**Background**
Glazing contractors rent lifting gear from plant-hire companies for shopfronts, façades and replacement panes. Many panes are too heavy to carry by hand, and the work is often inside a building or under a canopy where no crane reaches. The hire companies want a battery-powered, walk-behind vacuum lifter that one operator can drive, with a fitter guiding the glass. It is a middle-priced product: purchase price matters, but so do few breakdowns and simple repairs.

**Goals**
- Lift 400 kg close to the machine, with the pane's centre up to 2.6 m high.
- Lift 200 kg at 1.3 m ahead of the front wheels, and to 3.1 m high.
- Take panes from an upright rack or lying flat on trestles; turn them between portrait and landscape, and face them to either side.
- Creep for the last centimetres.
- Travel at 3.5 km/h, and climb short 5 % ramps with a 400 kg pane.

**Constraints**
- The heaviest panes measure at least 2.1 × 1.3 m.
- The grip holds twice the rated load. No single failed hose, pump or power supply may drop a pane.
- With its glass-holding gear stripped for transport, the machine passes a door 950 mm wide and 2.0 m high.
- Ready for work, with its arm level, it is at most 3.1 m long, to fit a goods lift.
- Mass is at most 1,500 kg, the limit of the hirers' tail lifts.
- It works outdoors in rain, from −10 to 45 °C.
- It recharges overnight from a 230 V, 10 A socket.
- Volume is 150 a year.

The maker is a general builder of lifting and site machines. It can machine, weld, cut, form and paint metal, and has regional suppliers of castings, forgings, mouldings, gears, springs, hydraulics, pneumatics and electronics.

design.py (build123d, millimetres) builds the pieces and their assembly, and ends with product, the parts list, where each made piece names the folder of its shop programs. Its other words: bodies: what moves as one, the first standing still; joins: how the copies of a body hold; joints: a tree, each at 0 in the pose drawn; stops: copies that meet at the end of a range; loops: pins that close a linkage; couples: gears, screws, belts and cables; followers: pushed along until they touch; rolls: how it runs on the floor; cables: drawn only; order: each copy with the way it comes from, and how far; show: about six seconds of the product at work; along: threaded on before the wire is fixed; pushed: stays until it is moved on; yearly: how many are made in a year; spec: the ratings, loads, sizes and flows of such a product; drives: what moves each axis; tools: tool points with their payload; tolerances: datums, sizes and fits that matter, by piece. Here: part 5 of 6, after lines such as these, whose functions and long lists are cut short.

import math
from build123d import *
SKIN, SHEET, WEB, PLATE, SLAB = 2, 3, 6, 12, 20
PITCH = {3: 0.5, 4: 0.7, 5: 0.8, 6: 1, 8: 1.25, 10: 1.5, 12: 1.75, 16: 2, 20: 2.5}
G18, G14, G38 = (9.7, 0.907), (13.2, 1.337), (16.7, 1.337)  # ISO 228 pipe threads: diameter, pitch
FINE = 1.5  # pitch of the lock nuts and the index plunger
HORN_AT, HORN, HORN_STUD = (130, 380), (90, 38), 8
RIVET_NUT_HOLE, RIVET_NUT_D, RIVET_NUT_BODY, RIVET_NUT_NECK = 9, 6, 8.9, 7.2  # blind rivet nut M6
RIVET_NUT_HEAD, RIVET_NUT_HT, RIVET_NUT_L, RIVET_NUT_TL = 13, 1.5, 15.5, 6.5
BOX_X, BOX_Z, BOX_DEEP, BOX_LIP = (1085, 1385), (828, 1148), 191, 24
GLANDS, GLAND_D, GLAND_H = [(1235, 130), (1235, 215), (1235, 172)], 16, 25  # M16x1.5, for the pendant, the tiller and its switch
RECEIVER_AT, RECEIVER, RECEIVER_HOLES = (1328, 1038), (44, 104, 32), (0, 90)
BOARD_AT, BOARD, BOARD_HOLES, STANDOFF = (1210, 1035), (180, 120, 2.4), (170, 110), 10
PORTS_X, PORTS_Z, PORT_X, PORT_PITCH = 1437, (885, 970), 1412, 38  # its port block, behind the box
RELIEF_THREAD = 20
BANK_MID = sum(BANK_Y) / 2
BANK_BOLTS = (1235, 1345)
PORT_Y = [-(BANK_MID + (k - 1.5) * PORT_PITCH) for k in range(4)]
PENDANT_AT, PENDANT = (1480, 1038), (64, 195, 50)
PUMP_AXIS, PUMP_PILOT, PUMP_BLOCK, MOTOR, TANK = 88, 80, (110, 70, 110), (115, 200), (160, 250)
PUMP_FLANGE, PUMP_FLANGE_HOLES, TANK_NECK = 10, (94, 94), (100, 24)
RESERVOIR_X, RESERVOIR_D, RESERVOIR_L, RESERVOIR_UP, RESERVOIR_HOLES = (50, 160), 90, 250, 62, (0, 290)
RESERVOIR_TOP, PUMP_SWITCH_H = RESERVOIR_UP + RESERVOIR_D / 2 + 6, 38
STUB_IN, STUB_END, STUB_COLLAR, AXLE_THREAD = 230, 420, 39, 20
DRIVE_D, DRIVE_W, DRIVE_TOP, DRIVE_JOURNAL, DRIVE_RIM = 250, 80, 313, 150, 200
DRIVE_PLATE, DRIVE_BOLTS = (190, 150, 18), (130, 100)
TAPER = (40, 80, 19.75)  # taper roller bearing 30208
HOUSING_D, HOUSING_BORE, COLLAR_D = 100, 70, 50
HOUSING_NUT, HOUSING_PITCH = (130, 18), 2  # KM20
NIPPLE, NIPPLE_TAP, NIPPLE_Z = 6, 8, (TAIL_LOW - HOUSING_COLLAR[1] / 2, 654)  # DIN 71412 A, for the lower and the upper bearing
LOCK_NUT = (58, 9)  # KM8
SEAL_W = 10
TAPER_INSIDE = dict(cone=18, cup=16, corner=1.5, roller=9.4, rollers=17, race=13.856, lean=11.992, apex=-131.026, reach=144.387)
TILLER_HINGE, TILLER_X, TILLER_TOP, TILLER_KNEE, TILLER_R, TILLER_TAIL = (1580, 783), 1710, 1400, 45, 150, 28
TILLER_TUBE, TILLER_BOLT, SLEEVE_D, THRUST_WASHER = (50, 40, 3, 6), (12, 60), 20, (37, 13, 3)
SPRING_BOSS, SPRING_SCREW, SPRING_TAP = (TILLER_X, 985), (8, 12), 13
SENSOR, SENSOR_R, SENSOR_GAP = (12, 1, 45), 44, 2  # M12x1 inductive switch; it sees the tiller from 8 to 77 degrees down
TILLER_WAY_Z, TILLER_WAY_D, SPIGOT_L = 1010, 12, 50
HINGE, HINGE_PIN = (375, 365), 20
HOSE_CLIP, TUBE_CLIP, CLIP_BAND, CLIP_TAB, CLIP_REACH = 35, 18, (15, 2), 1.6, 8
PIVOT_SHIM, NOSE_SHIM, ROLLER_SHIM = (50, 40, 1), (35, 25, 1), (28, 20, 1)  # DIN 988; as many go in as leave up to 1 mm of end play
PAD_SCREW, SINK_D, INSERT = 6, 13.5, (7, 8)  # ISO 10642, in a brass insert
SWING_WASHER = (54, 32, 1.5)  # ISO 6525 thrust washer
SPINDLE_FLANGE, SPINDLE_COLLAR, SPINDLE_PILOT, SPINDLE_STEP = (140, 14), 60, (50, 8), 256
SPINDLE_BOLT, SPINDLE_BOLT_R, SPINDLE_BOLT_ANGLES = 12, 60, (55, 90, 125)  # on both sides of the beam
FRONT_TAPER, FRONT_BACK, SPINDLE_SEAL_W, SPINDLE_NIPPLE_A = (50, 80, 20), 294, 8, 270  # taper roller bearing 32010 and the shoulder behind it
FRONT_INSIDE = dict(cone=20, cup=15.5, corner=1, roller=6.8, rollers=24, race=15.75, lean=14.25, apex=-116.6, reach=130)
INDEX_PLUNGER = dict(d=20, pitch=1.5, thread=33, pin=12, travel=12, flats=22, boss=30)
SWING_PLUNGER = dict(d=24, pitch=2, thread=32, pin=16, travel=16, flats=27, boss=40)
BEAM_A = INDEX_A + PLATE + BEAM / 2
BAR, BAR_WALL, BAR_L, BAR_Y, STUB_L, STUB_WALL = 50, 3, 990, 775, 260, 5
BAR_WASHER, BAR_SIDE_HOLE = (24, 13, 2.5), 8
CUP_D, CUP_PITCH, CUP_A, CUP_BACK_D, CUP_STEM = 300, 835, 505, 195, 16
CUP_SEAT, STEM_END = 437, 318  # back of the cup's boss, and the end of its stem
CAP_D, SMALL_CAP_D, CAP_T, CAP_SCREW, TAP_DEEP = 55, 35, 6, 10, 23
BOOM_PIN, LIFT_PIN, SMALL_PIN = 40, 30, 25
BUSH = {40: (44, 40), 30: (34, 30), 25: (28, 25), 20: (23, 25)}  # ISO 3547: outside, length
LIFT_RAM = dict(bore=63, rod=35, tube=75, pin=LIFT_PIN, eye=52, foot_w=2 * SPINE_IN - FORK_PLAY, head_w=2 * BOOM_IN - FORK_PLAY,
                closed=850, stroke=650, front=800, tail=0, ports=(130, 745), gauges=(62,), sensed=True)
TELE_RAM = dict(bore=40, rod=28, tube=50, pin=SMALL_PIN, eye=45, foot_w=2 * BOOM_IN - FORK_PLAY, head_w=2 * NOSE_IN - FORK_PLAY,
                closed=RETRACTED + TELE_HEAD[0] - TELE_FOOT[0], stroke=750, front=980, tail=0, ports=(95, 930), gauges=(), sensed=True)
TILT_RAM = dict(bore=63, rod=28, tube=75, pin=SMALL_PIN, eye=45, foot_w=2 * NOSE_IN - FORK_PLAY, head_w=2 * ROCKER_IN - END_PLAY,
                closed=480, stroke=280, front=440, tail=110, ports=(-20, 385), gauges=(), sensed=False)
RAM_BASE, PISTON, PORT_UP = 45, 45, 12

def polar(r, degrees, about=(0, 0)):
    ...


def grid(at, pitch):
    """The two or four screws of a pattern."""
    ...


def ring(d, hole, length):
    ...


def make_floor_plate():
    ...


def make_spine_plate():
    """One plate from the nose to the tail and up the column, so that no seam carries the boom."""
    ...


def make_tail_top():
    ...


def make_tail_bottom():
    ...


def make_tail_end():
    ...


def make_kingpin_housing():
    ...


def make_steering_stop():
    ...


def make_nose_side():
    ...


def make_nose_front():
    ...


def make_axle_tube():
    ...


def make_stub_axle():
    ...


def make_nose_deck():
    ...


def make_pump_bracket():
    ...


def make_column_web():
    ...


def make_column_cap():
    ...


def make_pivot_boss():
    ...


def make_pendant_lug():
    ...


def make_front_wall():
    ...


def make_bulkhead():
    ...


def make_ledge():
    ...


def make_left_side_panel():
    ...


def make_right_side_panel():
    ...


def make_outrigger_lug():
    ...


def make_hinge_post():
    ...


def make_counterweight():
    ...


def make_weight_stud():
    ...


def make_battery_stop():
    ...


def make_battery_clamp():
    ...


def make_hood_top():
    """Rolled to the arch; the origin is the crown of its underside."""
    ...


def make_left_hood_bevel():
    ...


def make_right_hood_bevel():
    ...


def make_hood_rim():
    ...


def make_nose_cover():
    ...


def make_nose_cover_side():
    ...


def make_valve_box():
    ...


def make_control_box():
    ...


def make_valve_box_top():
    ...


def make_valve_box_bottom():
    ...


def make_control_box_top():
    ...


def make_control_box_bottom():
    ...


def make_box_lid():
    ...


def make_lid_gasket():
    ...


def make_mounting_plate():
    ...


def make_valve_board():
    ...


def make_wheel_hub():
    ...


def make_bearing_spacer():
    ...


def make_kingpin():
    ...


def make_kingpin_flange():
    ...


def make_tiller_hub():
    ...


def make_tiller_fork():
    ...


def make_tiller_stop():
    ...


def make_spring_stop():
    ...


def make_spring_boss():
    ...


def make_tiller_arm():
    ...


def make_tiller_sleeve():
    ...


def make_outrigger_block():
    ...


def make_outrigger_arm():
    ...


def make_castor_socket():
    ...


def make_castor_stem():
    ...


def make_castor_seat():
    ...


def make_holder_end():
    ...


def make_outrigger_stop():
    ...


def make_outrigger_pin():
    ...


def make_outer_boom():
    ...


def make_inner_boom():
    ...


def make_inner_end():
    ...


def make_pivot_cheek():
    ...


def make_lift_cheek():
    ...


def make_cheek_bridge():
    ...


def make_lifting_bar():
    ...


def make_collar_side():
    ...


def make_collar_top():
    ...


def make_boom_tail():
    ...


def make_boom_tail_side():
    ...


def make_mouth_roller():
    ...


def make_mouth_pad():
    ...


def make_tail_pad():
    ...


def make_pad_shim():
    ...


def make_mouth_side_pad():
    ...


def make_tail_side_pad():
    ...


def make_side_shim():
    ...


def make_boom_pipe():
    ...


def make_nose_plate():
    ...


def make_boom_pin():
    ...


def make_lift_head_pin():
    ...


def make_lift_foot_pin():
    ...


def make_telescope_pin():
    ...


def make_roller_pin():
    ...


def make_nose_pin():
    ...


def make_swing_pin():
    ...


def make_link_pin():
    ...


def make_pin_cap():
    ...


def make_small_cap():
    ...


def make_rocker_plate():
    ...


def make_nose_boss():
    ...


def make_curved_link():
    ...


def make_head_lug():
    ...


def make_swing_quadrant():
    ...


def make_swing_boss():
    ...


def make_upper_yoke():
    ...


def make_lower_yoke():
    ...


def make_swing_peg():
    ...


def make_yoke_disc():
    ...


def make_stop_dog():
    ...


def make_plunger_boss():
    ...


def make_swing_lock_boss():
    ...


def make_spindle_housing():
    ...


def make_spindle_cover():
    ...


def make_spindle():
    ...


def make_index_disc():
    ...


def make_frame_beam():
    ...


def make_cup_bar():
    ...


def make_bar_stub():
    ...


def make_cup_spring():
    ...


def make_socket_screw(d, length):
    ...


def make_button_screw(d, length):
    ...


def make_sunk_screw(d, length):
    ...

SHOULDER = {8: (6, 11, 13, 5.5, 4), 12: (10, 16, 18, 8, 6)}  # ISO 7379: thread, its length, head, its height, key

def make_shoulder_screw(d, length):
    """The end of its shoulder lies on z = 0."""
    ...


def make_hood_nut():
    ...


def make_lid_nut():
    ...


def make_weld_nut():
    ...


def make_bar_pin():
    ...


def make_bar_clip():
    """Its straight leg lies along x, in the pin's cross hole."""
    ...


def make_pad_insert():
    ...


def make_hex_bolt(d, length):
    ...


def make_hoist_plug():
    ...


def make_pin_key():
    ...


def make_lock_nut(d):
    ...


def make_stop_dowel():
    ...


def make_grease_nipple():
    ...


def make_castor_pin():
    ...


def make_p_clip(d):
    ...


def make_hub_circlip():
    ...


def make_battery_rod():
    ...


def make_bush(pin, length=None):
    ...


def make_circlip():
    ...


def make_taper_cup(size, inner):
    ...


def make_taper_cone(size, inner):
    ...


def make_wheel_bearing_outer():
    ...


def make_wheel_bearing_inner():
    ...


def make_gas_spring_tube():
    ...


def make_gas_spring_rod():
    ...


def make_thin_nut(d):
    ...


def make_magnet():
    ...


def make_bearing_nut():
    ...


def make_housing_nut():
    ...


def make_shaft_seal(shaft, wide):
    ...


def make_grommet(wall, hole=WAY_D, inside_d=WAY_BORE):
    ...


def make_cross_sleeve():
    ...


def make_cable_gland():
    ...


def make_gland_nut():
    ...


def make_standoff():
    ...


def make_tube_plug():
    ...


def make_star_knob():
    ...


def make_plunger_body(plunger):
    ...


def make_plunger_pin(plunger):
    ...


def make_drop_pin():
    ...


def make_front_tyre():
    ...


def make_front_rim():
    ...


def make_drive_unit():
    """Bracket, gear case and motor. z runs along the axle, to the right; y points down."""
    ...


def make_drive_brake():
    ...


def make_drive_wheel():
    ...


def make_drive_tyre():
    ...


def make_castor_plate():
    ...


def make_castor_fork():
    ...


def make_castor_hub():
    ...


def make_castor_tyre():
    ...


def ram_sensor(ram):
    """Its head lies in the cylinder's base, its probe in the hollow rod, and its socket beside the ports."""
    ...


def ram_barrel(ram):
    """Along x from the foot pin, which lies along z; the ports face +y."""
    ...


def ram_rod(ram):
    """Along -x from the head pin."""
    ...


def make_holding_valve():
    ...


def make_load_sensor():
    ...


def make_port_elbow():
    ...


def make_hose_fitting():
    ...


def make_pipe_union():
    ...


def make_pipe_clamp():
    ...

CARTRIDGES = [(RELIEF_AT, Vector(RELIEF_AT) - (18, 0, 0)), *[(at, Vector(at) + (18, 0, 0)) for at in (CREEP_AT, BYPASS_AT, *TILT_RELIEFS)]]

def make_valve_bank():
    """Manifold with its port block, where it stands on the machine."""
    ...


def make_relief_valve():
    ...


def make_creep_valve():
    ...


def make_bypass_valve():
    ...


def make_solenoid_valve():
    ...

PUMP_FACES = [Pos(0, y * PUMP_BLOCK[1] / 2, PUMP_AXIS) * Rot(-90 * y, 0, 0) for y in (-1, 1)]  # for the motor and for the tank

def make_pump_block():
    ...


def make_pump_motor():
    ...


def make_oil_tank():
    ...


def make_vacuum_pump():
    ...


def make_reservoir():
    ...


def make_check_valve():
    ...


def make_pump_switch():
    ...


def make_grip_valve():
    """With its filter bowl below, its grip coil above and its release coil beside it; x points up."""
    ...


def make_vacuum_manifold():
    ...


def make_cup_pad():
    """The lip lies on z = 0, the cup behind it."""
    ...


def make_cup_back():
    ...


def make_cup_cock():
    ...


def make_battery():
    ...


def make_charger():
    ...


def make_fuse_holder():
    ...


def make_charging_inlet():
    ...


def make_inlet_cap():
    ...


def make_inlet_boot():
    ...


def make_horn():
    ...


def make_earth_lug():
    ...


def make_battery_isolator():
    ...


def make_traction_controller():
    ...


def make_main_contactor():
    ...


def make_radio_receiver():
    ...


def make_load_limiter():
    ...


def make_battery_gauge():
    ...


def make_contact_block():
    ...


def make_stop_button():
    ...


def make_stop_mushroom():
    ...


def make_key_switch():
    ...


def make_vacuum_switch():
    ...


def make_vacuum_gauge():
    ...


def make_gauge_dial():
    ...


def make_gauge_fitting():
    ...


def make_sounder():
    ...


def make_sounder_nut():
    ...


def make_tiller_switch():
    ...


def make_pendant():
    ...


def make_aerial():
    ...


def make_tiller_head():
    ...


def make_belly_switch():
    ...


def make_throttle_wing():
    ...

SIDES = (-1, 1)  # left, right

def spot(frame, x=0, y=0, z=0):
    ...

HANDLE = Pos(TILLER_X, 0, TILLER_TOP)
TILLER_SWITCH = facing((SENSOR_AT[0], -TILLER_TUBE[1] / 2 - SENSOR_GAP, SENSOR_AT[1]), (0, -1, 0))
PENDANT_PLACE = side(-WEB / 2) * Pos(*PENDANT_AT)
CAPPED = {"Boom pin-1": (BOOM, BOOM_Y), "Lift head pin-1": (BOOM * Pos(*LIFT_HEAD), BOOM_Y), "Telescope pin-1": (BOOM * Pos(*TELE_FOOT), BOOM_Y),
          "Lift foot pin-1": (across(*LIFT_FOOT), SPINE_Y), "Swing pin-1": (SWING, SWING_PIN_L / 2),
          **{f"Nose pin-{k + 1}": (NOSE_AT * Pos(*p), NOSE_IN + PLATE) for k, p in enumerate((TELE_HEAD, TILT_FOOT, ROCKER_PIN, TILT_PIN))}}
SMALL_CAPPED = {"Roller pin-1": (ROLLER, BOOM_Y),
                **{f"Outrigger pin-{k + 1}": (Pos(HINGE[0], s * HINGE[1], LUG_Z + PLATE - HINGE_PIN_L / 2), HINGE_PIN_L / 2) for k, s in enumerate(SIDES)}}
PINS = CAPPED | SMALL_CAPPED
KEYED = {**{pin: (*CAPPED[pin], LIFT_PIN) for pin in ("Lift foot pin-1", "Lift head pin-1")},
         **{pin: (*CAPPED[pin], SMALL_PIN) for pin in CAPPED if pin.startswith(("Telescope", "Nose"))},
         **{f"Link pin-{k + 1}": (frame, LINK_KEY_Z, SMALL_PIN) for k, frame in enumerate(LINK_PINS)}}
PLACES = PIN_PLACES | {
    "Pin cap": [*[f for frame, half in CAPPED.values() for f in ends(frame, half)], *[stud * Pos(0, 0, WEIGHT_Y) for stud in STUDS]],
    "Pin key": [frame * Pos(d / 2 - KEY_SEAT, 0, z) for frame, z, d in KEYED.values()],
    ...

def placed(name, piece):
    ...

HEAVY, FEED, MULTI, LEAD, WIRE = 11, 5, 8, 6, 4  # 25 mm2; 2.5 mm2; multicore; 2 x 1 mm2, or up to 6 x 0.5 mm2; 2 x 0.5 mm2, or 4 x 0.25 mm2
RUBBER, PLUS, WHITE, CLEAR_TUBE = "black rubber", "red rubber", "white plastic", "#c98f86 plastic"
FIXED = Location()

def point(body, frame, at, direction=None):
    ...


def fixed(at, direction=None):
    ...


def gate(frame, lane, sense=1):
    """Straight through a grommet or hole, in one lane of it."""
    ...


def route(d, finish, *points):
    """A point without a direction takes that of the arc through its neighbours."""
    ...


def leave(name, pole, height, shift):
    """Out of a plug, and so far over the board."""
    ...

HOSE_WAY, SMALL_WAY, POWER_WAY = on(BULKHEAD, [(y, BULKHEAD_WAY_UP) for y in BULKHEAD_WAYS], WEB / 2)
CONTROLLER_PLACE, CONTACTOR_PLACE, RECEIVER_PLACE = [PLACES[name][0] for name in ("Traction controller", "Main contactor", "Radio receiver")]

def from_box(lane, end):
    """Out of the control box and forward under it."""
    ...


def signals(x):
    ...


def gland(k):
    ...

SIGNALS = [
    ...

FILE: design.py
    route(WIRE, RUBBER, signals(13), *from_box((-10, -14), (12, 10)), gate(SMALL_WAY, (12, 10)), fixed((1000, 60, 660)), fixed((1010, -95, 630)),
          point("chassis", PLACES["Horn"][0], (0, 23, 11), (0, -1, 0))),
    route(MULTI, "grey rubber", *leave("radio", 0, 72, -12), point("chassis", RECEIVER_PLACE, (0, 10, RECEIVER[2]), (0, 0, -1))),
    route(WIRE, RUBBER, signals(1), fixed((1222, 175, 925)), *gland(2), fixed((1350, 140, 700)), fixed((1480, 80, 800)), point("steering", FIXED, (1545, 10, 900)),
          point("steering", FIXED, (1600, -60, 890)), point("steering", FIXED, (1635, -100, 830)), point("steering", TILLER_SWITCH, (0, 0, SENSOR[2]), (0, 0, -1))),
    route(MULTI, RUBBER, signals(-6), fixed((1215, 215, 925)), *gland(1), fixed((1350, 170, 680)), fixed((1490, 100, 760)), point("steering", FIXED, (1560, 30, 930)),
          point("tiller", FIXED, (TILLER_X - TILLER_TUBE[0] / 2, 0, TILLER_WAY_Z), (1, 0, 0)), point("tiller", FIXED, (TILLER_X + 12, 0, TILLER_WAY_Z + 45), (0, 0, 1)),
          point("tiller", HANDLE, (0, 0, -SPIGOT_L), (0, 0, 1))),
    route(MULTI, RUBBER, *leave("pendant", 0, 130, -70), fixed((1240, 152, 890)), *gland(0), fixed((1300, 120, 745)), fixed((1405, 0, 775)), fixed((1440, -110, 762)),
          *[fixed((x, -170 - angle / 12, z)) for angle in range(20, -560, -60) for x, z in [polar(66, angle, (1480, 684))]], fixed((1435, -70, 790)),  # its hank lies clear of the tiller
          point("chassis", PENDANT_PLACE, (0, -PENDANT[1] / 2 - 30, PENDANT[2] / 2), (0, 1, 0))),
]


if __name__ == "__main__":
    assembly = Compound(children=[
        *placed("Floor plate", make_floor_plate()),  # Floor plate
        *placed("Spine plate", make_spine_plate()),  # Spine plate
        *placed("Weight stud", make_weight_stud()),  # Weight stud
        *placed("Battery stop", make_battery_stop()),  # Battery stop
        *placed("Tail top", make_tail_top()),  # Tail top
        *placed("Tail bottom", make_tail_bottom()),  # Tail bottom
        *placed("Tail end", make_tail_end()),  # Tail end
        *placed("Kingpin housing", make_kingpin_housing()),  # Kingpin housing
        *placed("Housing nut", make_housing_nut()),  # Housing nut
        *placed("Steering stop", make_steering_stop()),  # Steering stop
        *placed("Nose side", make_nose_side()),  # Nose side
        *placed("Nose front", make_nose_front()),  # Nose front
        *placed("Axle tube", make_axle_tube()),  # Axle tube
        *placed("Stub axle", make_stub_axle()),  # Stub axle
        *placed("Nose deck", make_nose_deck()),  # Nose deck
        *placed("Pump bracket", make_pump_bracket()),  # Pump bracket
        *placed("Column web", make_column_web()),  # Column web
        *placed("Column cap", make_column_cap()),  # Column cap
        *placed("Pivot boss", make_pivot_boss()),  # Pivot boss
        *placed("Pendant lug", make_pendant_lug()),  # Pendant lug
        *placed("Front wall", make_front_wall()),  # Front wall
        *placed("Bulkhead", make_bulkhead()),  # Bulkhead
        *placed("Ledge", make_ledge()),  # Ledge
        *placed("Left side panel", make_left_side_panel()),  # Left side panel
        *placed("Right side panel", make_right_side_panel()),  # Right side panel
        *placed("Cable clip", make_p_clip(TUBE_CLIP)),  # Cable clip
        *placed("Cable clip screw", make_button_screw(6, 16)),  # Cable clip screw
        *placed("Cable clip nut", make_lock_nut(6)),  # Cable clip nut
        *placed("Outrigger lug", make_outrigger_lug()),  # Outrigger lug
        *placed("Hinge post", make_hinge_post()),  # Hinge post
        *placed("Post bolt, thread lock", make_hex_bolt(8, 16)),  # Post bolt, thread lock
        *placed("Boom bush", make_bush(BOOM_PIN)),  # Boom bush
        *placed("Pivot shim", ring(*PIVOT_SHIM)),  # Pivot shim
        *placed("Counterweight", make_counterweight()),  # Counterweight
        *placed("Hoist plug", make_hoist_plug()),  # Hoist plug
        *placed("Wall grommet", make_grommet(WEB)),  # Wall grommet
        *placed("Tail grommet", make_grommet(PLATE)),  # Tail grommet
        *placed("Hood top", make_hood_top()),  # Hood top
        *placed("Left hood bevel", make_left_hood_bevel()),  # Left hood bevel
        *placed("Right hood bevel", make_right_hood_bevel()),  # Right hood bevel
        *placed("Hood rim", make_hood_rim()),  # Hood rim
        *placed("Hood nut", make_hood_nut()),  # Hood nut
        *placed("Hood screw", make_button_screw(6, 20)),  # Hood screw
        *placed("Nose cover", make_nose_cover()),  # Nose cover
        *placed("Nose cover side", make_nose_cover_side()),  # Nose cover side
        *placed("Cover screw", make_button_screw(6, 10)),  # Cover screw
        *placed("Valve box", make_valve_box()),  # Valve box
        *placed("Valve box top", make_valve_box_top()),  # Valve box top
        *placed("Valve box bottom", make_valve_box_bottom()),  # Valve box bottom
        *placed("Control box", make_control_box()),  # Control box
        *placed("Control box top", make_control_box_top()),  # Control box top
        *placed("Control box bottom", make_control_box_bottom()),  # Control box bottom
        *placed("Box lid", make_box_lid()),  # Box lid
        *placed("Lid gasket", make_lid_gasket()),  # Lid gasket
        *placed("Lid nut", make_lid_nut()),  # Lid nut
        *placed("Lid screw", make_button_screw(5, 10)),  # Lid screw
        *placed("Box screw", make_socket_screw(8, 20)),  # Box screw
        *placed("Box grommet", make_grommet(SHEET)),  # Box grommet
        *placed("Cable gland", make_cable_gland()),  # Cable gland
        *placed("Gland nut", make_gland_nut()),  # Gland nut
        *placed("Cross sleeve", make_cross_sleeve()),  # Cross sleeve
        *placed("Mounting plate", make_mounting_plate()),  # Mounting plate
        *placed("Traction controller", make_traction_controller()),  # Traction controller
        *placed("Main contactor", make_main_contactor()),  # Main contactor
        *placed("Radio receiver", make_radio_receiver()),  # Radio receiver
        *placed("Unit screw", make_button_screw(5, 8)),  # Unit screw
        *placed("Board standoff", make_standoff()),  # Board standoff
        *placed("Valve board", make_valve_board()),  # Valve board
        *placed("Board screw", make_button_screw(3, 6)),  # Board screw
        *placed("Emergency stop button", make_stop_button()),  # Emergency stop button
        *placed("Emergency stop head", make_stop_mushroom()),  # Emergency stop head
        *placed("Key switch", make_key_switch()),  # Key switch
        *placed("Contact block", make_contact_block()),  # Contact block
        *placed("Vacuum switch", make_vacuum_switch()),  # Vacuum switch
        *placed("Vacuum gauge", make_vacuum_gauge()),  # Vacuum gauge
        *placed("Gauge dial", make_gauge_dial()),  # Gauge dial
        *placed("Gauge fitting", make_gauge_fitting()),  # Gauge fitting
        *placed("Sounder", make_sounder()),  # Sounder
        *placed("Sounder nut", make_sounder_nut()),  # Sounder nut
        *placed("Horn", make_horn()),  # Horn
        *placed("Load limiter", make_load_limiter()),  # Load limiter
        *placed("Limiter screw, thread lock", make_button_screw(5, 8)),  # Limiter screw, thread lock
        *placed("Battery gauge", make_battery_gauge()),  # Battery gauge
        *placed("Pendant", make_pendant()),  # Pendant
        *placed("Pendant magnet", make_magnet()),  # Pendant magnet
        *placed("Aerial", make_aerial()),  # Aerial
        *placed("Aerial nut", make_thin_nut(10)),  # Aerial nut
        *placed("Battery", make_battery()),  # Battery
        *placed("Battery clamp", make_battery_clamp()),  # Battery clamp
        *placed("Battery rod", make_battery_rod()),  # Battery rod
        *placed("Battery nut", make_lock_nut(8)),  # Battery nut
        *placed("Charger", make_charger()),  # Charger
        *placed("Main fuse", make_fuse_holder()),  # Main fuse
        *placed("Panel screw", make_button_screw(6, 10)),  # Panel screw
        *placed("Charging inlet", make_charging_inlet()),  # Charging inlet
        *placed("Inlet cap", make_inlet_cap()),  # Inlet cap
        *placed("Inlet boot", make_inlet_boot()),  # Inlet boot
        *placed("Inlet screw", make_sunk_screw(3, 8)),  # Inlet screw
        *placed("Earth lug", make_earth_lug()),  # Earth lug
        *placed("Earth screw, thread lock", make_button_screw(5, 6)),  # Earth screw, thread lock
        *placed("Battery isolator", make_battery_isolator()),  # Battery isolator
        *placed("Isolator screw, thread lock", make_button_screw(5, 8)),  # Isolator screw, thread lock
        *placed("Pump block", make_pump_block()),  # Pump block
        *placed("Pump motor", make_pump_motor()),  # Pump motor
        *placed("Oil tank", make_oil_tank()),  # Oil tank
        *placed("Flange bolt", make_socket_screw(6, 90)),  # Flange bolt
        *placed("Pump screw", make_socket_screw(8, 20)),  # Pump screw
        *placed("Valve bank", make_valve_bank()),  # Valve bank
        *placed("Solenoid valve", make_solenoid_valve()),  # Solenoid valve
        *placed("Relief valve", make_relief_valve()),  # Relief valve
        *placed("Creep valve", make_creep_valve()),  # Creep valve
        *placed("Bypass valve", make_bypass_valve()),  # Bypass valve
        *placed("Tilt pull relief", make_relief_valve()),  # Tilt pull relief
        *placed("Tilt push relief", make_relief_valve()),  # Tilt push relief
        *placed("Bank screw", make_socket_screw(8, 20)),  # Bank screw
        *placed("Hose fitting", make_hose_fitting()),  # Hose fitting
        *placed("Vacuum pump", make_vacuum_pump()),  # Vacuum pump
        *placed("Vacuum reservoir", make_reservoir()),  # Vacuum reservoir
        *placed("Foot screw, thread lock", make_button_screw(5, 8)),  # Foot screw, thread lock
        *placed("Check valve", make_check_valve()),  # Check valve
        *placed("Pump switch", make_pump_switch()),  # Pump switch
        *placed("Grip valve", make_grip_valve()),  # Grip valve
        *placed("Wheel hub", make_wheel_hub()),  # Wheel hub
        *placed("Hub circlip", make_hub_circlip()),  # Hub circlip
        *placed("Wheel bearing outer", make_wheel_bearing_outer()),  # Wheel bearing outer
        *placed("Wheel bearing inner", make_wheel_bearing_inner()),  # Wheel bearing inner
        *placed("Bearing spacer", make_bearing_spacer()),  # Bearing spacer
        *placed("Axle washer", ring(37, 21, 3)),  # Axle washer

        *placed("Axle nut", make_lock_nut(AXLE_THREAD)),  # Axle nut
        *placed("Front rim", make_front_rim()),  # Front rim
        *placed("Front tyre", make_front_tyre()),  # Front tyre
        *placed("Wheel bolt, thread lock", make_hex_bolt(12, 20)),  # Wheel bolt, thread lock
        *placed("Taper bearing cup", make_taper_cup(TAPER, TAPER_INSIDE)),  # Taper bearing cup
        *placed("Taper bearing cone", make_taper_cone(TAPER, TAPER_INSIDE)),  # Taper bearing cone
        *placed("Bearing nut", make_bearing_nut()),  # Bearing nut
        *placed("Kingpin seal", make_shaft_seal(COLLAR_D, SEAL_W)),  # Kingpin seal
        *placed("Grease nipple", make_grease_nipple()),  # Grease nipple
        *placed("Kingpin", make_kingpin()),  # Kingpin
        *placed("Kingpin flange", make_kingpin_flange()),  # Kingpin flange
        *placed("Drive bolt, thread lock", make_hex_bolt(12, 25)),  # Drive bolt, thread lock
        *placed("Drive motor", make_drive_unit()),  # Drive motor
        *placed("Drive brake", make_drive_brake()),  # Drive brake
        *placed("Drive wheel", make_drive_wheel()),  # Drive wheel
        *placed("Drive tyre", make_drive_tyre()),  # Drive tyre
        *placed("Tiller hub", make_tiller_hub()),  # Tiller hub
        *placed("Tiller fork", make_tiller_fork()),  # Tiller fork
        *placed("Tiller switch", make_tiller_switch()),  # Tiller switch
        *placed("Switch nut", make_thin_nut(SENSOR[0])),  # Switch nut
        *placed("Tiller stop", make_tiller_stop()),  # Tiller stop
        *placed("Spring stop", make_spring_stop()),  # Spring stop
        *placed("Spring boss", make_spring_boss()),  # Spring boss
        *placed("Spring screw, thread lock", make_shoulder_screw(*SPRING_SCREW)),  # Spring screw, thread lock
        *placed("Gas spring tube", make_gas_spring_tube()),  # Gas spring tube
        *placed("Gas spring rod", make_gas_spring_rod()),  # Gas spring rod
        *placed("Hub bolt", make_hex_bolt(10, 60)),  # Hub bolt
        *placed("Hub nut", make_lock_nut(10)),  # Hub nut
        *placed("Tiller arm", make_tiller_arm()),  # Tiller arm
        *placed("Tiller sleeve", make_tiller_sleeve()),  # Tiller sleeve
        *placed("Thrust washer", ring(*THRUST_WASHER)),  # Thrust washer
        *placed("Tiller bolt", make_shoulder_screw(*TILLER_BOLT)),  # Tiller bolt
        *placed("Tiller nut", make_lock_nut(10)),  # Tiller nut
        *placed("Tiller grommet", make_grommet(TILLER_TUBE[2], TILLER_WAY_D, 8)),  # Tiller grommet
        *placed("Tiller head", make_tiller_head()),  # Tiller head
        *placed("Belly switch", make_belly_switch()),  # Belly switch
        *placed("Throttle wing", make_throttle_wing()),  # Throttle wing
        *placed("Head screw", make_button_screw(6, 10)),  # Head screw
        *placed("Outrigger block", make_outrigger_block()),  # Outrigger block
        *placed("Outrigger arm", make_outrigger_arm()),  # Outrigger arm
        *placed("Castor socket", make_castor_socket()),  # Castor socket
        *placed("Castor stem", make_castor_stem()),  # Castor stem
        *placed("Holder end", make_holder_end()),  # Holder end
        *placed("Castor seat", make_castor_seat()),  # Castor seat
        *placed("Stem screw", make_hex_bolt(8, 20)),  # Stem screw
        *placed("Castor pin", make_castor_pin()),  # Castor pin
        *placed("Castor plate", make_castor_plate()),  # Castor plate
        *placed("Castor fork", make_castor_fork()),  # Castor fork
        *placed("Castor hub", make_castor_hub()),  # Castor hub
        *placed("Castor tyre", make_castor_tyre()),  # Castor tyre
        *placed("Castor bolt, thread lock", make_hex_bolt(8, 10)),  # Castor bolt, thread lock
        *placed("Drop pin", make_drop_pin()),  # Drop pin
        *placed("Outrigger stop", make_outrigger_stop()),  # Outrigger stop
        *placed("Outer boom", make_outer_boom()),  # Outer boom
        *placed("Pivot cheek", make_pivot_cheek()),  # Pivot cheek
        *placed("Lift cheek", make_lift_cheek()),  # Lift cheek
        *placed("Cheek bridge", make_cheek_bridge()),  # Cheek bridge
        *placed("Lifting bar", make_lifting_bar()),  # Lifting bar
        *placed("Collar side", make_collar_side()),  # Collar side
        *placed("Collar top", make_collar_top()),  # Collar top
        *placed("Boom tail", make_boom_tail()),  # Boom tail
        *placed("Boom tail side", make_boom_tail_side()),  # Boom tail side
        *placed("Mouth roller", make_mouth_roller()),  # Mouth roller
        *placed("Roller bush", make_bush(HINGE_PIN)),  # Roller bush
        *placed("Roller shim", ring(*ROLLER_SHIM)),  # Roller shim
        *placed("Mouth pad", make_mouth_pad()),  # Mouth pad
        *placed("Mouth side pad", make_mouth_side_pad()),  # Mouth side pad
        *placed("Pad insert", make_pad_insert()),  # Pad insert
        *placed("Tail pad", make_tail_pad()),  # Tail pad
        *placed("Tail side pad", make_tail_side_pad()),  # Tail side pad
        *placed("Pad shim", make_pad_shim()),  # Pad shim
        *placed("Side shim", make_side_shim()),  # Side shim
        *placed("Pad screw, thread lock", make_sunk_screw(PAD_SCREW, 16)),  # Pad screw, thread lock
        *placed("Hose clip", make_p_clip(HOSE_CLIP)),  # Hose clip
        *placed("Tube clip", make_p_clip(TUBE_CLIP)),  # Tube clip
        *placed("Clip screw, thread lock", make_button_screw(6, 10)),  # Clip screw, thread lock
        *placed("Pipe clamp", make_pipe_clamp()),  # Pipe clamp
        *placed("Clamp bolt", make_hex_bolt(8, 40)),  # Clamp bolt
        *placed("Boom pipe", make_boom_pipe()),  # Boom pipe
        *placed("Pipe union", make_pipe_union()),  # Pipe union
        *placed("Lift cylinder barrel", ram_barrel(LIFT_RAM)),  # Lift cylinder barrel
        *placed("Telescope cylinder barrel", ram_barrel(TELE_RAM)),  # Telescope cylinder barrel
        *placed("Tilt cylinder barrel", ram_barrel(TILT_RAM)),  # Tilt cylinder barrel
        *placed("Lift cylinder rod", ram_rod(LIFT_RAM)),  # Lift cylinder rod
        *placed("Telescope cylinder rod", ram_rod(TELE_RAM)),  # Telescope cylinder rod
        *placed("Tilt cylinder rod", ram_rod(TILT_RAM)),  # Tilt cylinder rod
        *placed("Lift stroke sensor", ram_sensor(LIFT_RAM)),  # Lift stroke sensor
        *placed("Telescope stroke sensor", ram_sensor(TELE_RAM)),  # Telescope stroke sensor
        *placed("Lift eye bush", make_bush(LIFT_PIN)),  # Lift eye bush
        *placed("Eye bush", make_bush(SMALL_PIN)),  # Eye bush
        *placed("Holding valve", make_holding_valve()),  # Holding valve
        *placed("Load sensor", make_load_sensor()),  # Load sensor
        *placed("Port elbow", make_port_elbow()),  # Port elbow
        *placed("Inner boom", make_inner_boom()),  # Inner boom
        *placed("Inner end", make_inner_end()),  # Inner end
        *placed("Nose plate", make_nose_plate()),  # Nose plate
        *placed("Rocker plate", make_rocker_plate()),  # Rocker plate
        *placed("Nose boss", make_nose_boss()),  # Nose boss
        *placed("Nose bush", make_bush(SMALL_PIN)),  # Nose bush
        *placed("Nose shim", ring(*NOSE_SHIM)),  # Nose shim
        *placed("Curved link", make_curved_link()),  # Curved link
        *placed("Link bush", make_bush(SMALL_PIN, PLATE)),  # Link bush
        *placed("Link pin", make_link_pin()),  # Link pin
        *placed("Circlip", make_circlip()),  # Circlip
        *placed("Head lug", make_head_lug()),  # Head lug
        *placed("Swing quadrant", make_swing_quadrant()),  # Swing quadrant
        *placed("Swing boss", make_swing_boss()),  # Swing boss
        *placed("Swing bush", make_bush(LIFT_PIN)),  # Swing bush
        *placed("Swing washer", ring(*SWING_WASHER)),  # Swing washer
        *placed("Lower yoke", make_lower_yoke()),  # Lower yoke
        *placed("Upper yoke", make_upper_yoke()),  # Upper yoke
        *placed("Swing peg", make_swing_peg()),  # Swing peg
        *placed("Yoke disc", make_yoke_disc()),  # Yoke disc
        *placed("Spindle housing", make_spindle_housing()),  # Spindle housing
        *placed("Spindle cover", make_spindle_cover()),  # Spindle cover
        *placed("Spindle cover screw", make_socket_screw(4, 25)),  # Spindle cover screw
        *placed("Front bearing cup", make_taper_cup(FRONT_TAPER, FRONT_INSIDE)),  # Front bearing cup
        *placed("Front bearing cone", make_taper_cone(FRONT_TAPER, FRONT_INSIDE)),  # Front bearing cone
        *placed("Spindle seal", make_shaft_seal(SPINDLE_COLLAR, SPINDLE_SEAL_W)),  # Spindle seal
        *placed("Stop dog", make_stop_dog()),  # Stop dog
        *placed("Swing lock boss", make_swing_lock_boss()),  # Swing lock boss
        *placed("Swing plunger body", make_plunger_body(SWING_PLUNGER)),  # Swing plunger body
        *placed("Swing plunger pin", make_plunger_pin(SWING_PLUNGER)),  # Swing plunger pin
        *placed("Plunger boss", make_plunger_boss()),  # Plunger boss
        *placed("Index plunger body", make_plunger_body(INDEX_PLUNGER)),  # Index plunger body
        *placed("Index plunger pin", make_plunger_pin(INDEX_PLUNGER)),  # Index plunger pin
        *placed("Spindle", make_spindle()),  # Spindle
        *placed("Index disc", make_index_disc()),  # Index disc
        *placed("Spindle screw, thread lock", make_socket_screw(SPINDLE_BOLT, 25)),  # Spindle screw, thread lock
        *placed("Stop dowel", make_stop_dowel()),  # Stop dowel
        *placed("Frame beam", make_frame_beam()),  # Frame beam
        *placed("Cup bar", make_cup_bar()),  # Cup bar
        *placed("Bar stub", make_bar_stub()),  # Bar stub
        *placed("Tube plug", make_tube_plug()),  # Tube plug
        *placed("Star knob", make_star_knob()),  # Star knob
        *placed("Weld nut", make_weld_nut()),  # Weld nut
        *placed("Bar pin", make_bar_pin()),  # Bar pin
        *placed("Bar washer", ring(*BAR_WASHER)),  # Bar washer
        *placed("Bar clip", make_bar_clip()),  # Bar clip
        *placed("Suction cup pad", make_cup_pad()),  # Suction cup pad
        *placed("Suction cup back", make_cup_back()),  # Suction cup back
        *placed("Cup spring", make_cup_spring()),  # Cup spring
        *placed("Cup nut", make_lock_nut(CUP_STEM)),  # Cup nut
        *placed("Cup cock", make_cup_cock()),  # Cup cock
        *placed("Vacuum manifold", make_vacuum_manifold()),  # Vacuum manifold
        *placed("Manifold screw, thread lock", make_button_screw(4, 8)),  # Manifold screw, thread lock
        *placed("Boom pin", make_boom_pin()),  # Boom pin
        *placed("Lift head pin", make_lift_head_pin()),  # Lift head pin
        *placed("Telescope pin", make_telescope_pin()),  # Telescope pin
        *placed("Lift foot pin", make_lift_foot_pin()),  # Lift foot pin
        *placed("Swing pin", make_swing_pin()),  # Swing pin
        *placed("Nose pin", make_nose_pin()),  # Nose pin
        *placed("Roller pin", make_roller_pin()),  # Roller pin
        *placed("Outrigger pin", make_outrigger_pin()),  # Outrigger pin
        *placed("Pin cap", make_pin_cap()),  # Pin cap
        *placed("Small cap", make_small_cap()),  # Small cap
        *placed("Pin key", make_pin_key()),  # Pin key
        *placed("Cap screw, thread lock", make_button_screw(CAP_SCREW, 25)),  # Cap screw, thread lock
    ])


# ================================================================ the product
def n(name, *numbers):
    """The names of a piece's copies: those numbered, or all."""
    return [f"{name}-{k}" for k in numbers or range(1, len(PLACES[name]) + 1)]


def every(*names):
    return [copy for name in names for copy in n(name)]


def half(k, *names):
    """The left (0) or right (1) half of the copies."""
    return [copy for name in names for copy in n(name)[k * len(PLACES[name]) // 2:(k + 1) * len(PLACES[name]) // 2]]


def place_of(copy):
    name, _, number = copy.rpartition("-")
    return PLACES[name][int(number) - 1]


def caps(pin):
    group, name = (CAPPED, "Pin cap") if pin in CAPPED else (SMALL_CAPPED, "Small cap")
    k = 2 * list(group).index(pin)
    return n(name, k + 1, k + 2)


def cap_screws(pin):
    k = 2 * list(PINS).index(pin)
    return n("Cap screw, thread lock", k + 1, k + 2)


def key_of(pin):
    return n("Pin key", list(KEYED).index(pin) + 1) if pin in KEYED else []


def capped(*pins):
    return [copy for pin in pins for copy in (pin, *key_of(pin), *caps(pin), *cap_screws(pin))]


def made(material, finish, *names):
    return {name: {"folder": name.lower().replace(" ", "_"), "material": material, "finish": finish} for name in names}


def bought(what, material, finish, grams, *threads, **more):
    return {"bought": what, "material": material, "finish": finish, "grams": grams, **({"threads": list(threads)} if threads else {}), **more}


def thread(male, size, start, end):
    d, pitch = size if isinstance(size, tuple) else (size, PITCH[size])
    return {"male": male, "d": d, "pitch": pitch, "from": list(start), "to": list(end)}


def stud(size, length):
    return thread(True, size, (0, 0, 0), (0, 0, -length))


def cylinder(name, ram, barrel_grams, rod_grams):
    what = f"hydraulic cylinder {ram['bore']}/{ram['rod']} x {ram['stroke']}, cross-tube ends bored {BUSH[ram['pin']][0]} H7, 180 bar"
    what += ", with a built-in stroke sensor, 4 to 20 mA" if ram["sensed"] else ""
    ports = [thread(False, G38, (x, ram["tube"] / 2 + PORT_UP, 0), (x, ram["tube"] / 2, 0)) for x in ram["ports"]]
    ports += [thread(False, G14, (x, ram["tube"] / 2 + PORT_UP, 0), (x, ram["tube"] / 2, 0)) for x in ram["gauges"]]
    return {f"{name} cylinder barrel": bought(what, "steel", BLACK, barrel_grams, *ports), f"{name} cylinder rod": bought(what, "steel, hard chromed", "chrome", rod_grams),
            **({f"{name} stroke sensor": bought(what, "stainless steel", "stainless steel", 280)} if ram["sensed"] else {})}


def shoulder_screw(d, length, grams):
    return bought(f"shoulder screw {d} x {length}, M{SHOULDER[d][0]}, ISO 7379, 12.9", "alloy steel 12.9", ZINC, grams, stud(*SHOULDER[d][:2]))


def bush(pin, grams, length=None):
    return bought(f"wrapped composite bush {pin} x {BUSH[pin][0]} x {length or BUSH[pin][1]}", "mild steel strip with sintered bronze and PTFE lining", "tin-plated steel", grams)


RED, BLACK, ZINC = "#b5231f paint", "#2b2c30 paint", "zinc steel"
S355, S235, DC01 = "structural steel S355", "mild steel S235", "steel DC01"
DRIVE_UNIT = "drive wheel unit 250 x 80, 110 N m at the wheel, 24 V 1200 W DC motor with suppressor, gearbox 24:1, spring brake 16 N m"
BANK = "valve bank, three 4/3 solenoid valves 24 V 26 W on a manifold with flow controls, G1/4"
GAS_UNIT = "gas spring with eyes 8/18, stroke 100, length 285, 700 N"
HANDLE_UNIT = "tiller head with butterfly throttle, belly switch and horn key"
WHEEL = "solid tyre 4.00-8, 400 x 80 tread, on a split rim, 900 kg"
CASTOR = "swivel castor, top plate 100 x 85, 105 x 32 polyurethane, 300 kg"
CUP = "vacuum suction cup 300 mm for glass, on a ribbed aluminium back with a hollow M16 stem of 8.8 steel, 4200 N at -60 kPa"
GAUGE = "vacuum gauge, 40 mm dial, -100 to 0 kPa, G1/8 at the back"
STOP = "emergency stop button 22 mm, 40 mm head, twist release"
PLUNGER, BIG_PLUNGER = "index plunger M20x1.5, pin 12, travel 12, with rest position", "index plunger M24x2, hardened pin 16, travel 16, without rest position"
TAPER_UNIT, BALL_UNIT = "taper roller bearing 30208, 40 x 80 x 19.75", "ball bearing 6206-2RS, 30 x 62 x 16"
FRONT_UNIT = "taper roller bearing 32010, 50 x 80 x 20"
SOUNDER_UNIT = "flashing sounder 22 mm, 6 to 28 V 20 mA, 95 dB, IP65"

PIECES = {
    **made(S355, RED, "Floor plate", "Spine plate", "Tail top", "Tail bottom", "Tail end", "Kingpin housing", "Steering stop", "Nose side", "Nose front", "Axle tube", "Stub axle",
           "Nose deck", "Pump bracket", "Column web", "Column cap", "Pivot boss", "Pendant lug", "Front wall", "Bulkhead", "Outrigger lug", "Hinge post",
           "Outrigger block", "Outrigger arm", "Castor socket", "Outer boom", "Pivot cheek", "Lift cheek", "Cheek bridge", "Lifting bar", "Collar side", "Collar top",
           "Rocker plate", "Nose boss", "Curved link", "Head lug", "Swing quadrant", "Swing boss", "Lower yoke", "Upper yoke", "Yoke disc", "Spindle housing", "Plunger boss",
           "Swing lock boss", "Swing peg", "Spindle cover", "Index disc", "Frame beam", "Cup bar", "Bar stub", "Weight stud", "Outrigger stop"),
    **made(S235, RED, "Ledge", "Battery stop", "Left side panel", "Right side panel", "Boom tail", "Boom tail side"),
    **made(S355, BLACK, "Inner boom", "Inner end", "Nose plate", "Wheel hub", "Kingpin", "Kingpin flange", "Tiller hub", "Tiller fork", "Tiller stop", "Tiller sleeve",
           "Spring stop", "Spring boss"),
    **made(S235, BLACK, "Counterweight", "Tiller arm", "Valve box", "Valve box top", "Valve box bottom", "Control box", "Control box top", "Control box bottom"),
    **made(DC01, "#2a2e38 paint", "Hood top", "Left hood bevel", "Right hood bevel", "Hood rim", "Nose cover", "Nose cover side"),
    **made(DC01, BLACK, "Box lid"),
    **made(S355, ZINC, "Pin cap", "Small cap", "Battery clamp", "Castor stem", "Holder end", "Castor seat", "Bearing spacer"),
    **made("steel C45", ZINC, "Boom pin", "Lift head pin", "Telescope pin", "Lift foot pin", "Swing pin", "Nose pin", "Roller pin", "Outrigger pin", "Mouth roller"),
    **made("alloy steel 42CrMo4", ZINC, "Link pin", "Spindle", "Stop dog"),  # from quenched and tempered bar
    **made("stainless steel 304", "stainless steel", "Boom pipe", "Cup spring", "Pad shim", "Side shim"),
    **made("acetal (POM)", "#e8e6dc plastic", "Mouth pad", "Tail pad", "Mouth side pad", "Tail side pad"),
    **made("foam", "black rubber", "Lid gasket"),  # closed-cell EPDM
    **made("aluminium 5052-H32", "aluminium", "Mounting plate"),
    **made("FR4", "green", "Valve board"),
    **{name: {"bought": size, **({"finish": ZINC} if size.startswith(("ISO7380", "ISO4762", "ISO10642")) else {})} for size, names in {
        "ISO7380 M10x25": ["Cap screw, thread lock"], "ISO7380 M6x20": ["Hood screw"], "ISO7380 M6x10": ["Cover screw", "Panel screw", "Head screw", "Clip screw, thread lock"],
        "ISO7380 M5x10": ["Lid screw"], "ISO7380 M5x8": ["Unit screw", "Foot screw, thread lock", "Isolator screw, thread lock", "Limiter screw, thread lock"],
        "ISO7380 M5x6": ["Earth screw, thread lock"], "ISO7380 M4x8": ["Manifold screw, thread lock"], "ISO7380 M3x6": ["Board screw"], "ISO10642 M3x8": ["Inlet screw"],
        "ISO4762 M8x20": ["Box screw", "Pump screw", "Bank screw"], "ISO10642 M6x16": ["Pad screw, thread lock"], "ISO4017 M8x20": ["Stem screw"],
        "ISO4762 M6x90": ["Flange bolt"], "ISO4017 M8x10": ["Castor bolt, thread lock"], "ISO4017 M8x40": ["Clamp bolt"], "ISO4017 M10x60": ["Hub bolt"],
        "ISO4017 M12x20": ["Wheel bolt, thread lock"], "ISO4017 M12x25": ["Drive bolt, thread lock"], "ROD M8x260": ["Battery rod"],
        "ISO7040 M8": ["Battery nut"], "ISO7040 M10": ["Hub nut", "Tiller nut"], "ISO7040 M16": ["Cup nut"], "ISO7040 M20": ["Axle nut"],
        "ISO4762 M4x25": ["Spindle cover screw"], "ISO4035 M10": ["Aerial nut"], "MAGNET 30x10": ["Pendant magnet"], "INSERT M6x8": ["Pad insert"],
        "ISO7089 M20": ["Axle washer"], "ISO7089 M12": ["Bar washer"], "GLAND M16": ["Cable gland"], "CLINCH M5": ["Lid nut"], "ISO4762 M12x25": ["Spindle screw, thread lock"],
        "ISO4035 M12x1": ["Switch nut"], "ISO4017 M8x16": ["Post bolt, thread lock"], "ISO4026 M12x12": ["Hoist plug"],
        "ISO7380 M6x16": ["Cable clip screw"], "ISO7040 M6": ["Cable clip nut"]}.items() for name in names},
    **cylinder("Lift", LIFT_RAM, 10500, 7300), **cylinder("Telescope", TELE_RAM, 7700, 5900), **cylinder("Tilt", TILT_RAM, 9500, 3400),
    "Boom bush": bush(BOOM_PIN, 80), "Swing bush": bush(LIFT_PIN, 45), "Nose bush": bush(SMALL_PIN, 23), "Link bush": bush(SMALL_PIN, 11, PLATE), "Roller bush": bush(HINGE_PIN, 19),
    "Lift eye bush": bush(LIFT_PIN, 45), "Eye bush": bush(SMALL_PIN, 23),
    "Stop dowel": bought("hardened dowel pin 10 m6 x 24, steel, ISO 8734", "bearing steel 100Cr6", "ground steel", 14.6),
    "Pin key": bought("parallel key 6 x 6 x 10, DIN 6885 B", "steel C45", "ground steel", 2.8),
    "Wall grommet": bought("rubber grommet 56 x 48 for a 6 mm wall", "rubber EPDM", "black rubber", 14),
    "Tail grommet": bought("rubber grommet 56 x 48 for a 12 mm wall", "rubber EPDM", "black rubber", 18),
    "Box grommet": bought("rubber grommet 56 x 48 for a 3 mm wall", "rubber EPDM", "black rubber", 11),
    "Tiller grommet": bought("rubber grommet for a 12 mm hole, 12 x 8, 3 mm panel", "rubber", "black rubber", 1, flexible=True),
    "Cross sleeve": bought("rubber hose 22 x 28, 160 long", "rubber EPDM", "black rubber", 45),
    "Gland nut": bought("cable gland locknut M16 x 1.5, nylon", "pa6", "black plastic", 1.3, thread(False, (GLAND_D, FINE), (0, 0, 0), (0, 0, 5))),
    "Hood nut": bought("blind rivet nut M6, flat head, sheet 0.5-3, steel", "zinc steel", ZINC, 4.3,
                       thread(False, RIVET_NUT_D, (0, 0, RIVET_NUT_HT - RIVET_NUT_L + RIVET_NUT_TL), (0, 0, RIVET_NUT_HT - RIVET_NUT_L))),
    "Traction controller": bought("traction controller 24 V 90 A, 180 A for 10 s, with brake, horn and contactor outputs and inputs for tiller, inhibit and full speed", "aluminium", "black plastic", 900),
    "Main contactor": bought("main contactor 24 V 200 A, coil with suppressor", "steel", "grey plastic", 550),
    "Radio receiver": bought("radio receiver 24 V, 10 relay outputs and a stop relay, for an outside aerial", "ABS", "yellow plastic", 160),
    "Board standoff": bought("hexagon standoff M3 x 10, male 5", "brass", "brass", 2, stud(3, 5), thread(False, 3, (0, 0, STANDOFF), (0, 0, STANDOFF - 7))),
    "Emergency stop button": bought(STOP, "pa6", "red plastic", 14, stud((22, FINE), 13)),
    "Emergency stop head": bought(STOP, "pa6", "red plastic", 14),
    "Key switch": bought("key selector switch 22 mm, three positions: pendant, off, radio", "zinc", "chrome", 45, stud((22, FINE), 13)),
    "Contact block": bought("contact block 22 mm with fixing ring, 3 contacts, 10 A", "pa6", "grey plastic", 32, thread(False, (22, FINE), (0, 0, -SHEET), (0, 0, -13))),
    "Vacuum switch": bought("digital vacuum switch 24 V, 0 to -100 kPa, two outputs, IP65, clip-in 30 x 30 with panel seal", "ABS", "light grey plastic", 45),
    "Vacuum gauge": bought(GAUGE, "mild steel S235", "black paint", 70, stud(G18, 8)),
    "Gauge dial": bought(GAUGE, "aluminium", "white paint", 2),
    "Gauge fitting": bought("push-in tee for 4 mm tube, female G1/8", "brass", "brass", 28, thread(False, G18, (0, 0, 0), (0, 0, 8))),
    "Sounder": bought(SOUNDER_UNIT, "PC", "red plastic", 22, stud((22, FINE), 13)),
    "Sounder nut": bought(SOUNDER_UNIT, "pa6", "black plastic", 3, thread(False, (22, FINE), (0, 0, 0), (0, 0, 8))),
    "Horn": bought("disc horn 24 V 1.5 A, 90 mm, M8 stud", "steel", BLACK, 210, stud(HORN_STUD, WEB)),
    "Tiller switch": bought("inductive proximity switch M12x1 x 45, 4 mm, 24 V, IP67", "brass", "chrome", 25, thread(True, SENSOR[:2], (0, 0, 0), (0, 0, SENSOR[2]))),
    "Load sensor": bought("twin pressure transmitter G1/4, two ports of 0 to 250 bar, two outputs of 4 to 20 mA, damped", "steel", ZINC, 170, stud(G14, 9)),
    "Load limiter": bought("programmable load moment limiter 24 V 3 W, four inputs of 4 to 20 mA, four 5 A relays that open at a fault, IP67", "aluminium", "black plastic", 380),
    "Battery gauge": bought("battery discharge indicator 24 V, ten bars, with a lift lock-out contact that opens at 20 %, IP65, clip-in 24 x 37", "ABS", "light grey plastic", 40),
    "Pump switch": bought("vacuum switch G1/4, 24 V 2 A, closes at -65 kPa, opens at -75 kPa", "brass", "brass", 85, stud(G14, 9)),
    "Pendant": bought("pendant control, 10 keys and an emergency stop", "ABS", "#e2552b plastic", 430),
    "Aerial": bought("stub aerial 433 MHz, M10 panel stud", "TPE", "black rubber", 35, stud(10, 12)),
    "Battery": bought("lead-acid traction battery 12 V 100 Ah, M8 terminals", "PP", "dark grey plastic", 30500),
    "Charger": bought("battery charger 24 V 15 A, sealed, double insulated, with an interlock contact that opens on mains", "aluminium", "aluminium", 1900, *[thread(False, 6, (x, 0, 0), (x, 0, 10)) for x in (-42.5, 42.5)]),
    "Main fuse": bought("three-way fuse holder with cover: 150 A strip fuse, 25 A for the charger, 20 A for the valve board", "PA6-GF30", "black plastic", 220, *[thread(False, 6, (x, 0, 0), (x, 0, 10)) for x in (-42.5, 42.5)]),
    "Charging inlet": bought("IEC appliance inlet C14, 10 A, with fuse, screwed, 6.3 mm tabs", "pa6", "black plastic", 18),
    "Inlet cap": bought("rubber sealing cap for a C14 inlet", "rubber EPDM", "black rubber", 6),
    "Inlet boot": bought("insulating boot for the tabs of a C14 inlet", "rubber EPDM", "black rubber", 10),
    "Earth lug": bought("toothed ring terminal M5 for 1.5 mm2, crimped", "copper", "tin-plated steel", 1.2),
    "Battery isolator": bought("battery master switch 24 V 200 A, two poles, flange mounted, M8 studs", "PA6-GF30", "black plastic", 190),
    "Pump block": bought("power pack centre block with a 2.1 cm3 gear pump, check valve and strainer, 180 bar, G1/4", "aluminium", "aluminium", 3600,
                         *[thread(False, G14, (x, 0, PUMP_AXIS + PUMP_BLOCK[2] / 2), (x, 0, PUMP_AXIS + PUMP_BLOCK[2] / 2 - 14)) for x in (-25, 25)]),
    "Pump motor": bought("power pack DC motor 24 V 2000 W with start contactor and thermal switch", "steel", BLACK, 9000),
    "Oil tank": bought("power pack oil tank with breather, filled with 3.5 l of HLP 32", "steel", BLACK, 4600,
                       *[thread(False, 6, spot(PUMP_FACES[1], *p), spot(PUMP_FACES[1], *p, PUMP_FLANGE)) for p in grid((0, 0), PUMP_FLANGE_HOLES)]),
    "Valve bank": bought(BANK, "aluminium", BLACK, 9500, *[thread(False, G14, (PORT_X, y, z), (PORT_X, y, z + deep)) for z, deep in zip(PORTS_Z, (14, -14)) for y in PORT_Y],
                         *[thread(False, 8, (x, -BANK_MID, BOX_Z[0] + SHEET), (x, -BANK_MID, BOX_Z[0] + SHEET + 20)) for x in BANK_BOLTS],
                         *[thread(False, (RELIEF_THREAD, FINE), *cavity) for cavity in CARTRIDGES]),
    **{name: bought(f"relief valve cartridge M20x1.5, set to {bar} bar", "steel", ZINC, 160, stud((RELIEF_THREAD, FINE), 15))
       for name, bar in (("Relief valve", 180), ("Tilt pull relief", 160), ("Tilt push relief", 100))},
    "Creep valve": bought("2/2 solenoid cartridge M20x1.5, 24 V 26 W, with a 0.8 mm orifice that stays open", "steel", "dark grey paint", 380, stud((RELIEF_THREAD, FINE), 15)),
    "Bypass valve": bought("three-way bypass pressure compensator cartridge M20x1.5, 7 bar, 12 l/min", "steel", ZINC, 130, stud((RELIEF_THREAD, FINE), 15)),
    "Solenoid valve": bought(BANK, "steel", "dark grey paint", 1400),
    "Hose fitting": bought("hose end with crimped ferrule and G1/4 adaptor", "steel", "#c9b887 paint", 95, stud(G14, 11)),
    "Pipe union": bought("cutting-ring union 12 L with hose tail", "steel", ZINC, 80),
    "Pipe clamp": bought("twin pipe clamp for 12 mm, DIN 3015, with cover plate", "PP", "#d8d8d2 plastic", 110),
    "Holding valve": bought("double counterbalance valve G3/8, 210 bar, port mounted, with a screw for lowering by hand", "steel", ZINC, 520, stud(G38, 10)),
    "Port elbow": bought("adjustable elbow G3/8", "steel", "#c9b887 paint", 90, stud(G38, 10)),
    "Vacuum pump": bought("diaphragm vacuum pump 24 V 40 W, 30 l/min, -85 kPa", "aluminium", "aluminium", 1100),
    "Vacuum reservoir": bought("vacuum reservoir 1.2 l, G1/4, with foot", "stainless steel", "stainless steel", 950,
                               *[thread(False, G14, (0, s * RESERVOIR_L / 2, RESERVOIR_UP), (0, s * (RESERVOIR_L / 2 - 12), RESERVOIR_UP)) for s in SIDES],
                               thread(False, G14, (0, 0, RESERVOIR_TOP), (0, 0, RESERVOIR_TOP - 10))),
    "Check valve": bought("check valve G1/4 for 8 mm tube", "brass", "brass", 55, stud(G14, 9)),
    "Grip valve": bought("bistable 3/2 solenoid valve, two coils 24 V 6 W, G1/4, with filter bowl and gauge port", "brass", "brass", 340, stud(G14, 9)),
    "Vacuum manifold": bought("vacuum manifold, two circuits, six 8 mm push-in ports", "aluminium", "aluminium", 210),
    "Suction cup pad": bought(CUP, "rubber EPDM", "#c9c5b6 rubber", 1700),
    "Suction cup back": bought(CUP, "aluminium", "aluminium", 1250, thread(True, CUP_STEM, (0, 0, STEM_END - CUP_A), (0, 0, BEAM_A - BAR / 2 - CUP_A + 4)),
                               thread(False, G18, (0, 0, STEM_END - CUP_A), (0, 0, STEM_END - CUP_A + 10))),
    "Cup cock": bought("angle shut-off cock G1/8 for 8 mm tube", "brass", "black plastic", 40, stud(G18, 8)),
    "Wheel bearing outer": bought(BALL_UNIT, "bearing steel 100Cr6", "ground steel", 110),
    "Wheel bearing inner": bought(BALL_UNIT, "bearing steel 100Cr6", "ground steel", 90),
    "Front rim": bought(WHEEL, "steel", "#3a3c42 paint", 4800),
    "Front tyre": bought(WHEEL, "rubber NR", "black rubber", 10500),
    "Taper bearing cup": bought(TAPER_UNIT, "bearing steel 100Cr6", "ground steel", 139),
    "Taper bearing cone": bought(TAPER_UNIT, "bearing steel 100Cr6", "ground steel", 281),
    "Front bearing cup": bought(FRONT_UNIT, "bearing steel 100Cr6", "ground steel", 135),
    "Front bearing cone": bought(FRONT_UNIT, "bearing steel 100Cr6", "ground steel", 245),
    "Housing nut": bought("self-locking bearing nut M100x2, 130 x 18", "steel", ZINC, 700, thread(False, (HOUSING_D, HOUSING_PITCH), (0, 0, 0), (0, 0, HOUSING_NUT[1]))),
    "Spindle seal": bought("radial shaft seal 60 x 80 x 8", "rubber NBR", "black rubber", 22),
    "Grease nipple": bought("straight cone grease nipple with an M6 thread", "zinc steel", ZINC, 3.1, stud(NIPPLE, 5.5)),
    "Hub circlip": bought("bore circlip DIN 472 62 x 2, groove 65 x 2.15", "spring steel", "blackened spring steel", 12, flexible=True),
    "Pivot shim": bought("shim ring 40 x 50 x 1, steel, DIN 988", "spring steel", "ground steel", 5.5),
    "Roller shim": bought("shim ring 20 x 28 x 1, steel, DIN 988", "spring steel", "ground steel", 2.4),
    "Nose shim": bought("shim ring 25 x 35 x 1, steel, DIN 988", "spring steel", "ground steel", 3.7),
    "Swing washer": bought("composite thrust washer 32 x 54 x 1.5", "mild steel strip with sintered bronze and PTFE lining", "tin-plated steel", 17),
    "Hose clip": bought("rubber-lined steel loop clamp for a 35 mm bundle, M6", "zinc steel", "black rubber", 19),
    **{name: bought("rubber-lined steel loop clamp for an 18 mm bundle, M6", "zinc steel", "black rubber", 12) for name in ("Tube clip", "Cable clip")},
    "Castor pin": bought("stainless ring pin with a sprung ball, 10 mm, grip 60", "stainless steel 304", "stainless steel", 51),
    "Bearing nut": bought("self-locking bearing nut M40x1.5, 58 x 9", "steel", ZINC, 85, thread(False, (TAPER[0], FINE), (0, 0, 0), (0, 0, LOCK_NUT[1]))),
    "Kingpin seal": bought("radial shaft seal 50 x 80 x 10", "rubber NBR", "black rubber", 30),
    "Drive motor": bought(DRIVE_UNIT, "cast iron", BLACK, 25000, *[thread(False, 12, (x, DRIVE_D / 2 - DRIVE_TOP, z), (x, DRIVE_D / 2 - DRIVE_TOP + 16, z)) for x, z in grid((0, 0), DRIVE_BOLTS)]),
    "Drive brake": bought(DRIVE_UNIT, "steel", ZINC, 1900),
    "Drive wheel": bought(DRIVE_UNIT, "cast iron", "dark grey paint", 7000),
    "Drive tyre": bought(DRIVE_UNIT, "polyurethane", "#7a5f3c rubber", 1700),
    "Thrust washer": bought("large nylon washer M12, 13 x 37 x 3", "PA6", "black plastic", 3),
    "Tiller bolt": shoulder_screw(*TILLER_BOLT, 76), "Spring screw, thread lock": shoulder_screw(*SPRING_SCREW, 12),
    "Gas spring tube": bought(GAS_UNIT, "mild steel S235", BLACK, 98), "Gas spring rod": bought(GAS_UNIT, "steel C35, nitrided", "blackened steel", 68),
    "Tiller head": bought(HANDLE_UNIT, "PA6-GF30", "#3b3f45 plastic", 1900, thread(False, 6, (TILLER_TUBE[0] / 2 - TILLER_TUBE[2], 0, -SPIGOT_L / 2), (TILLER_TUBE[0] / 2 - TILLER_TUBE[2] - 10, 0, -SPIGOT_L / 2))),
    "Belly switch": bought(HANDLE_UNIT, "PA6", "#a8283a plastic", 90),
    "Throttle wing": bought(HANDLE_UNIT, "PA6", "#f0702c plastic", 35),
    "Castor plate": bought(CASTOR, "zinc steel", ZINC, 295),
    "Castor fork": bought(CASTOR, "steel", BLACK, 320),
    "Castor hub": bought(CASTOR, "cast iron", "light grey paint", 520),
    "Castor tyre": bought(CASTOR, "polyurethane", "#e58a25 rubber", 180),
    "Drop pin": bought("drop pin 16 x 90 with collar and L handle, quenched and tempered", "alloy steel 42CrMo4", RED, 275),
    "Circlip": bought("external circlip DIN 471, 25 x 1.2", "spring steel", ZINC, 2, flexible=True),
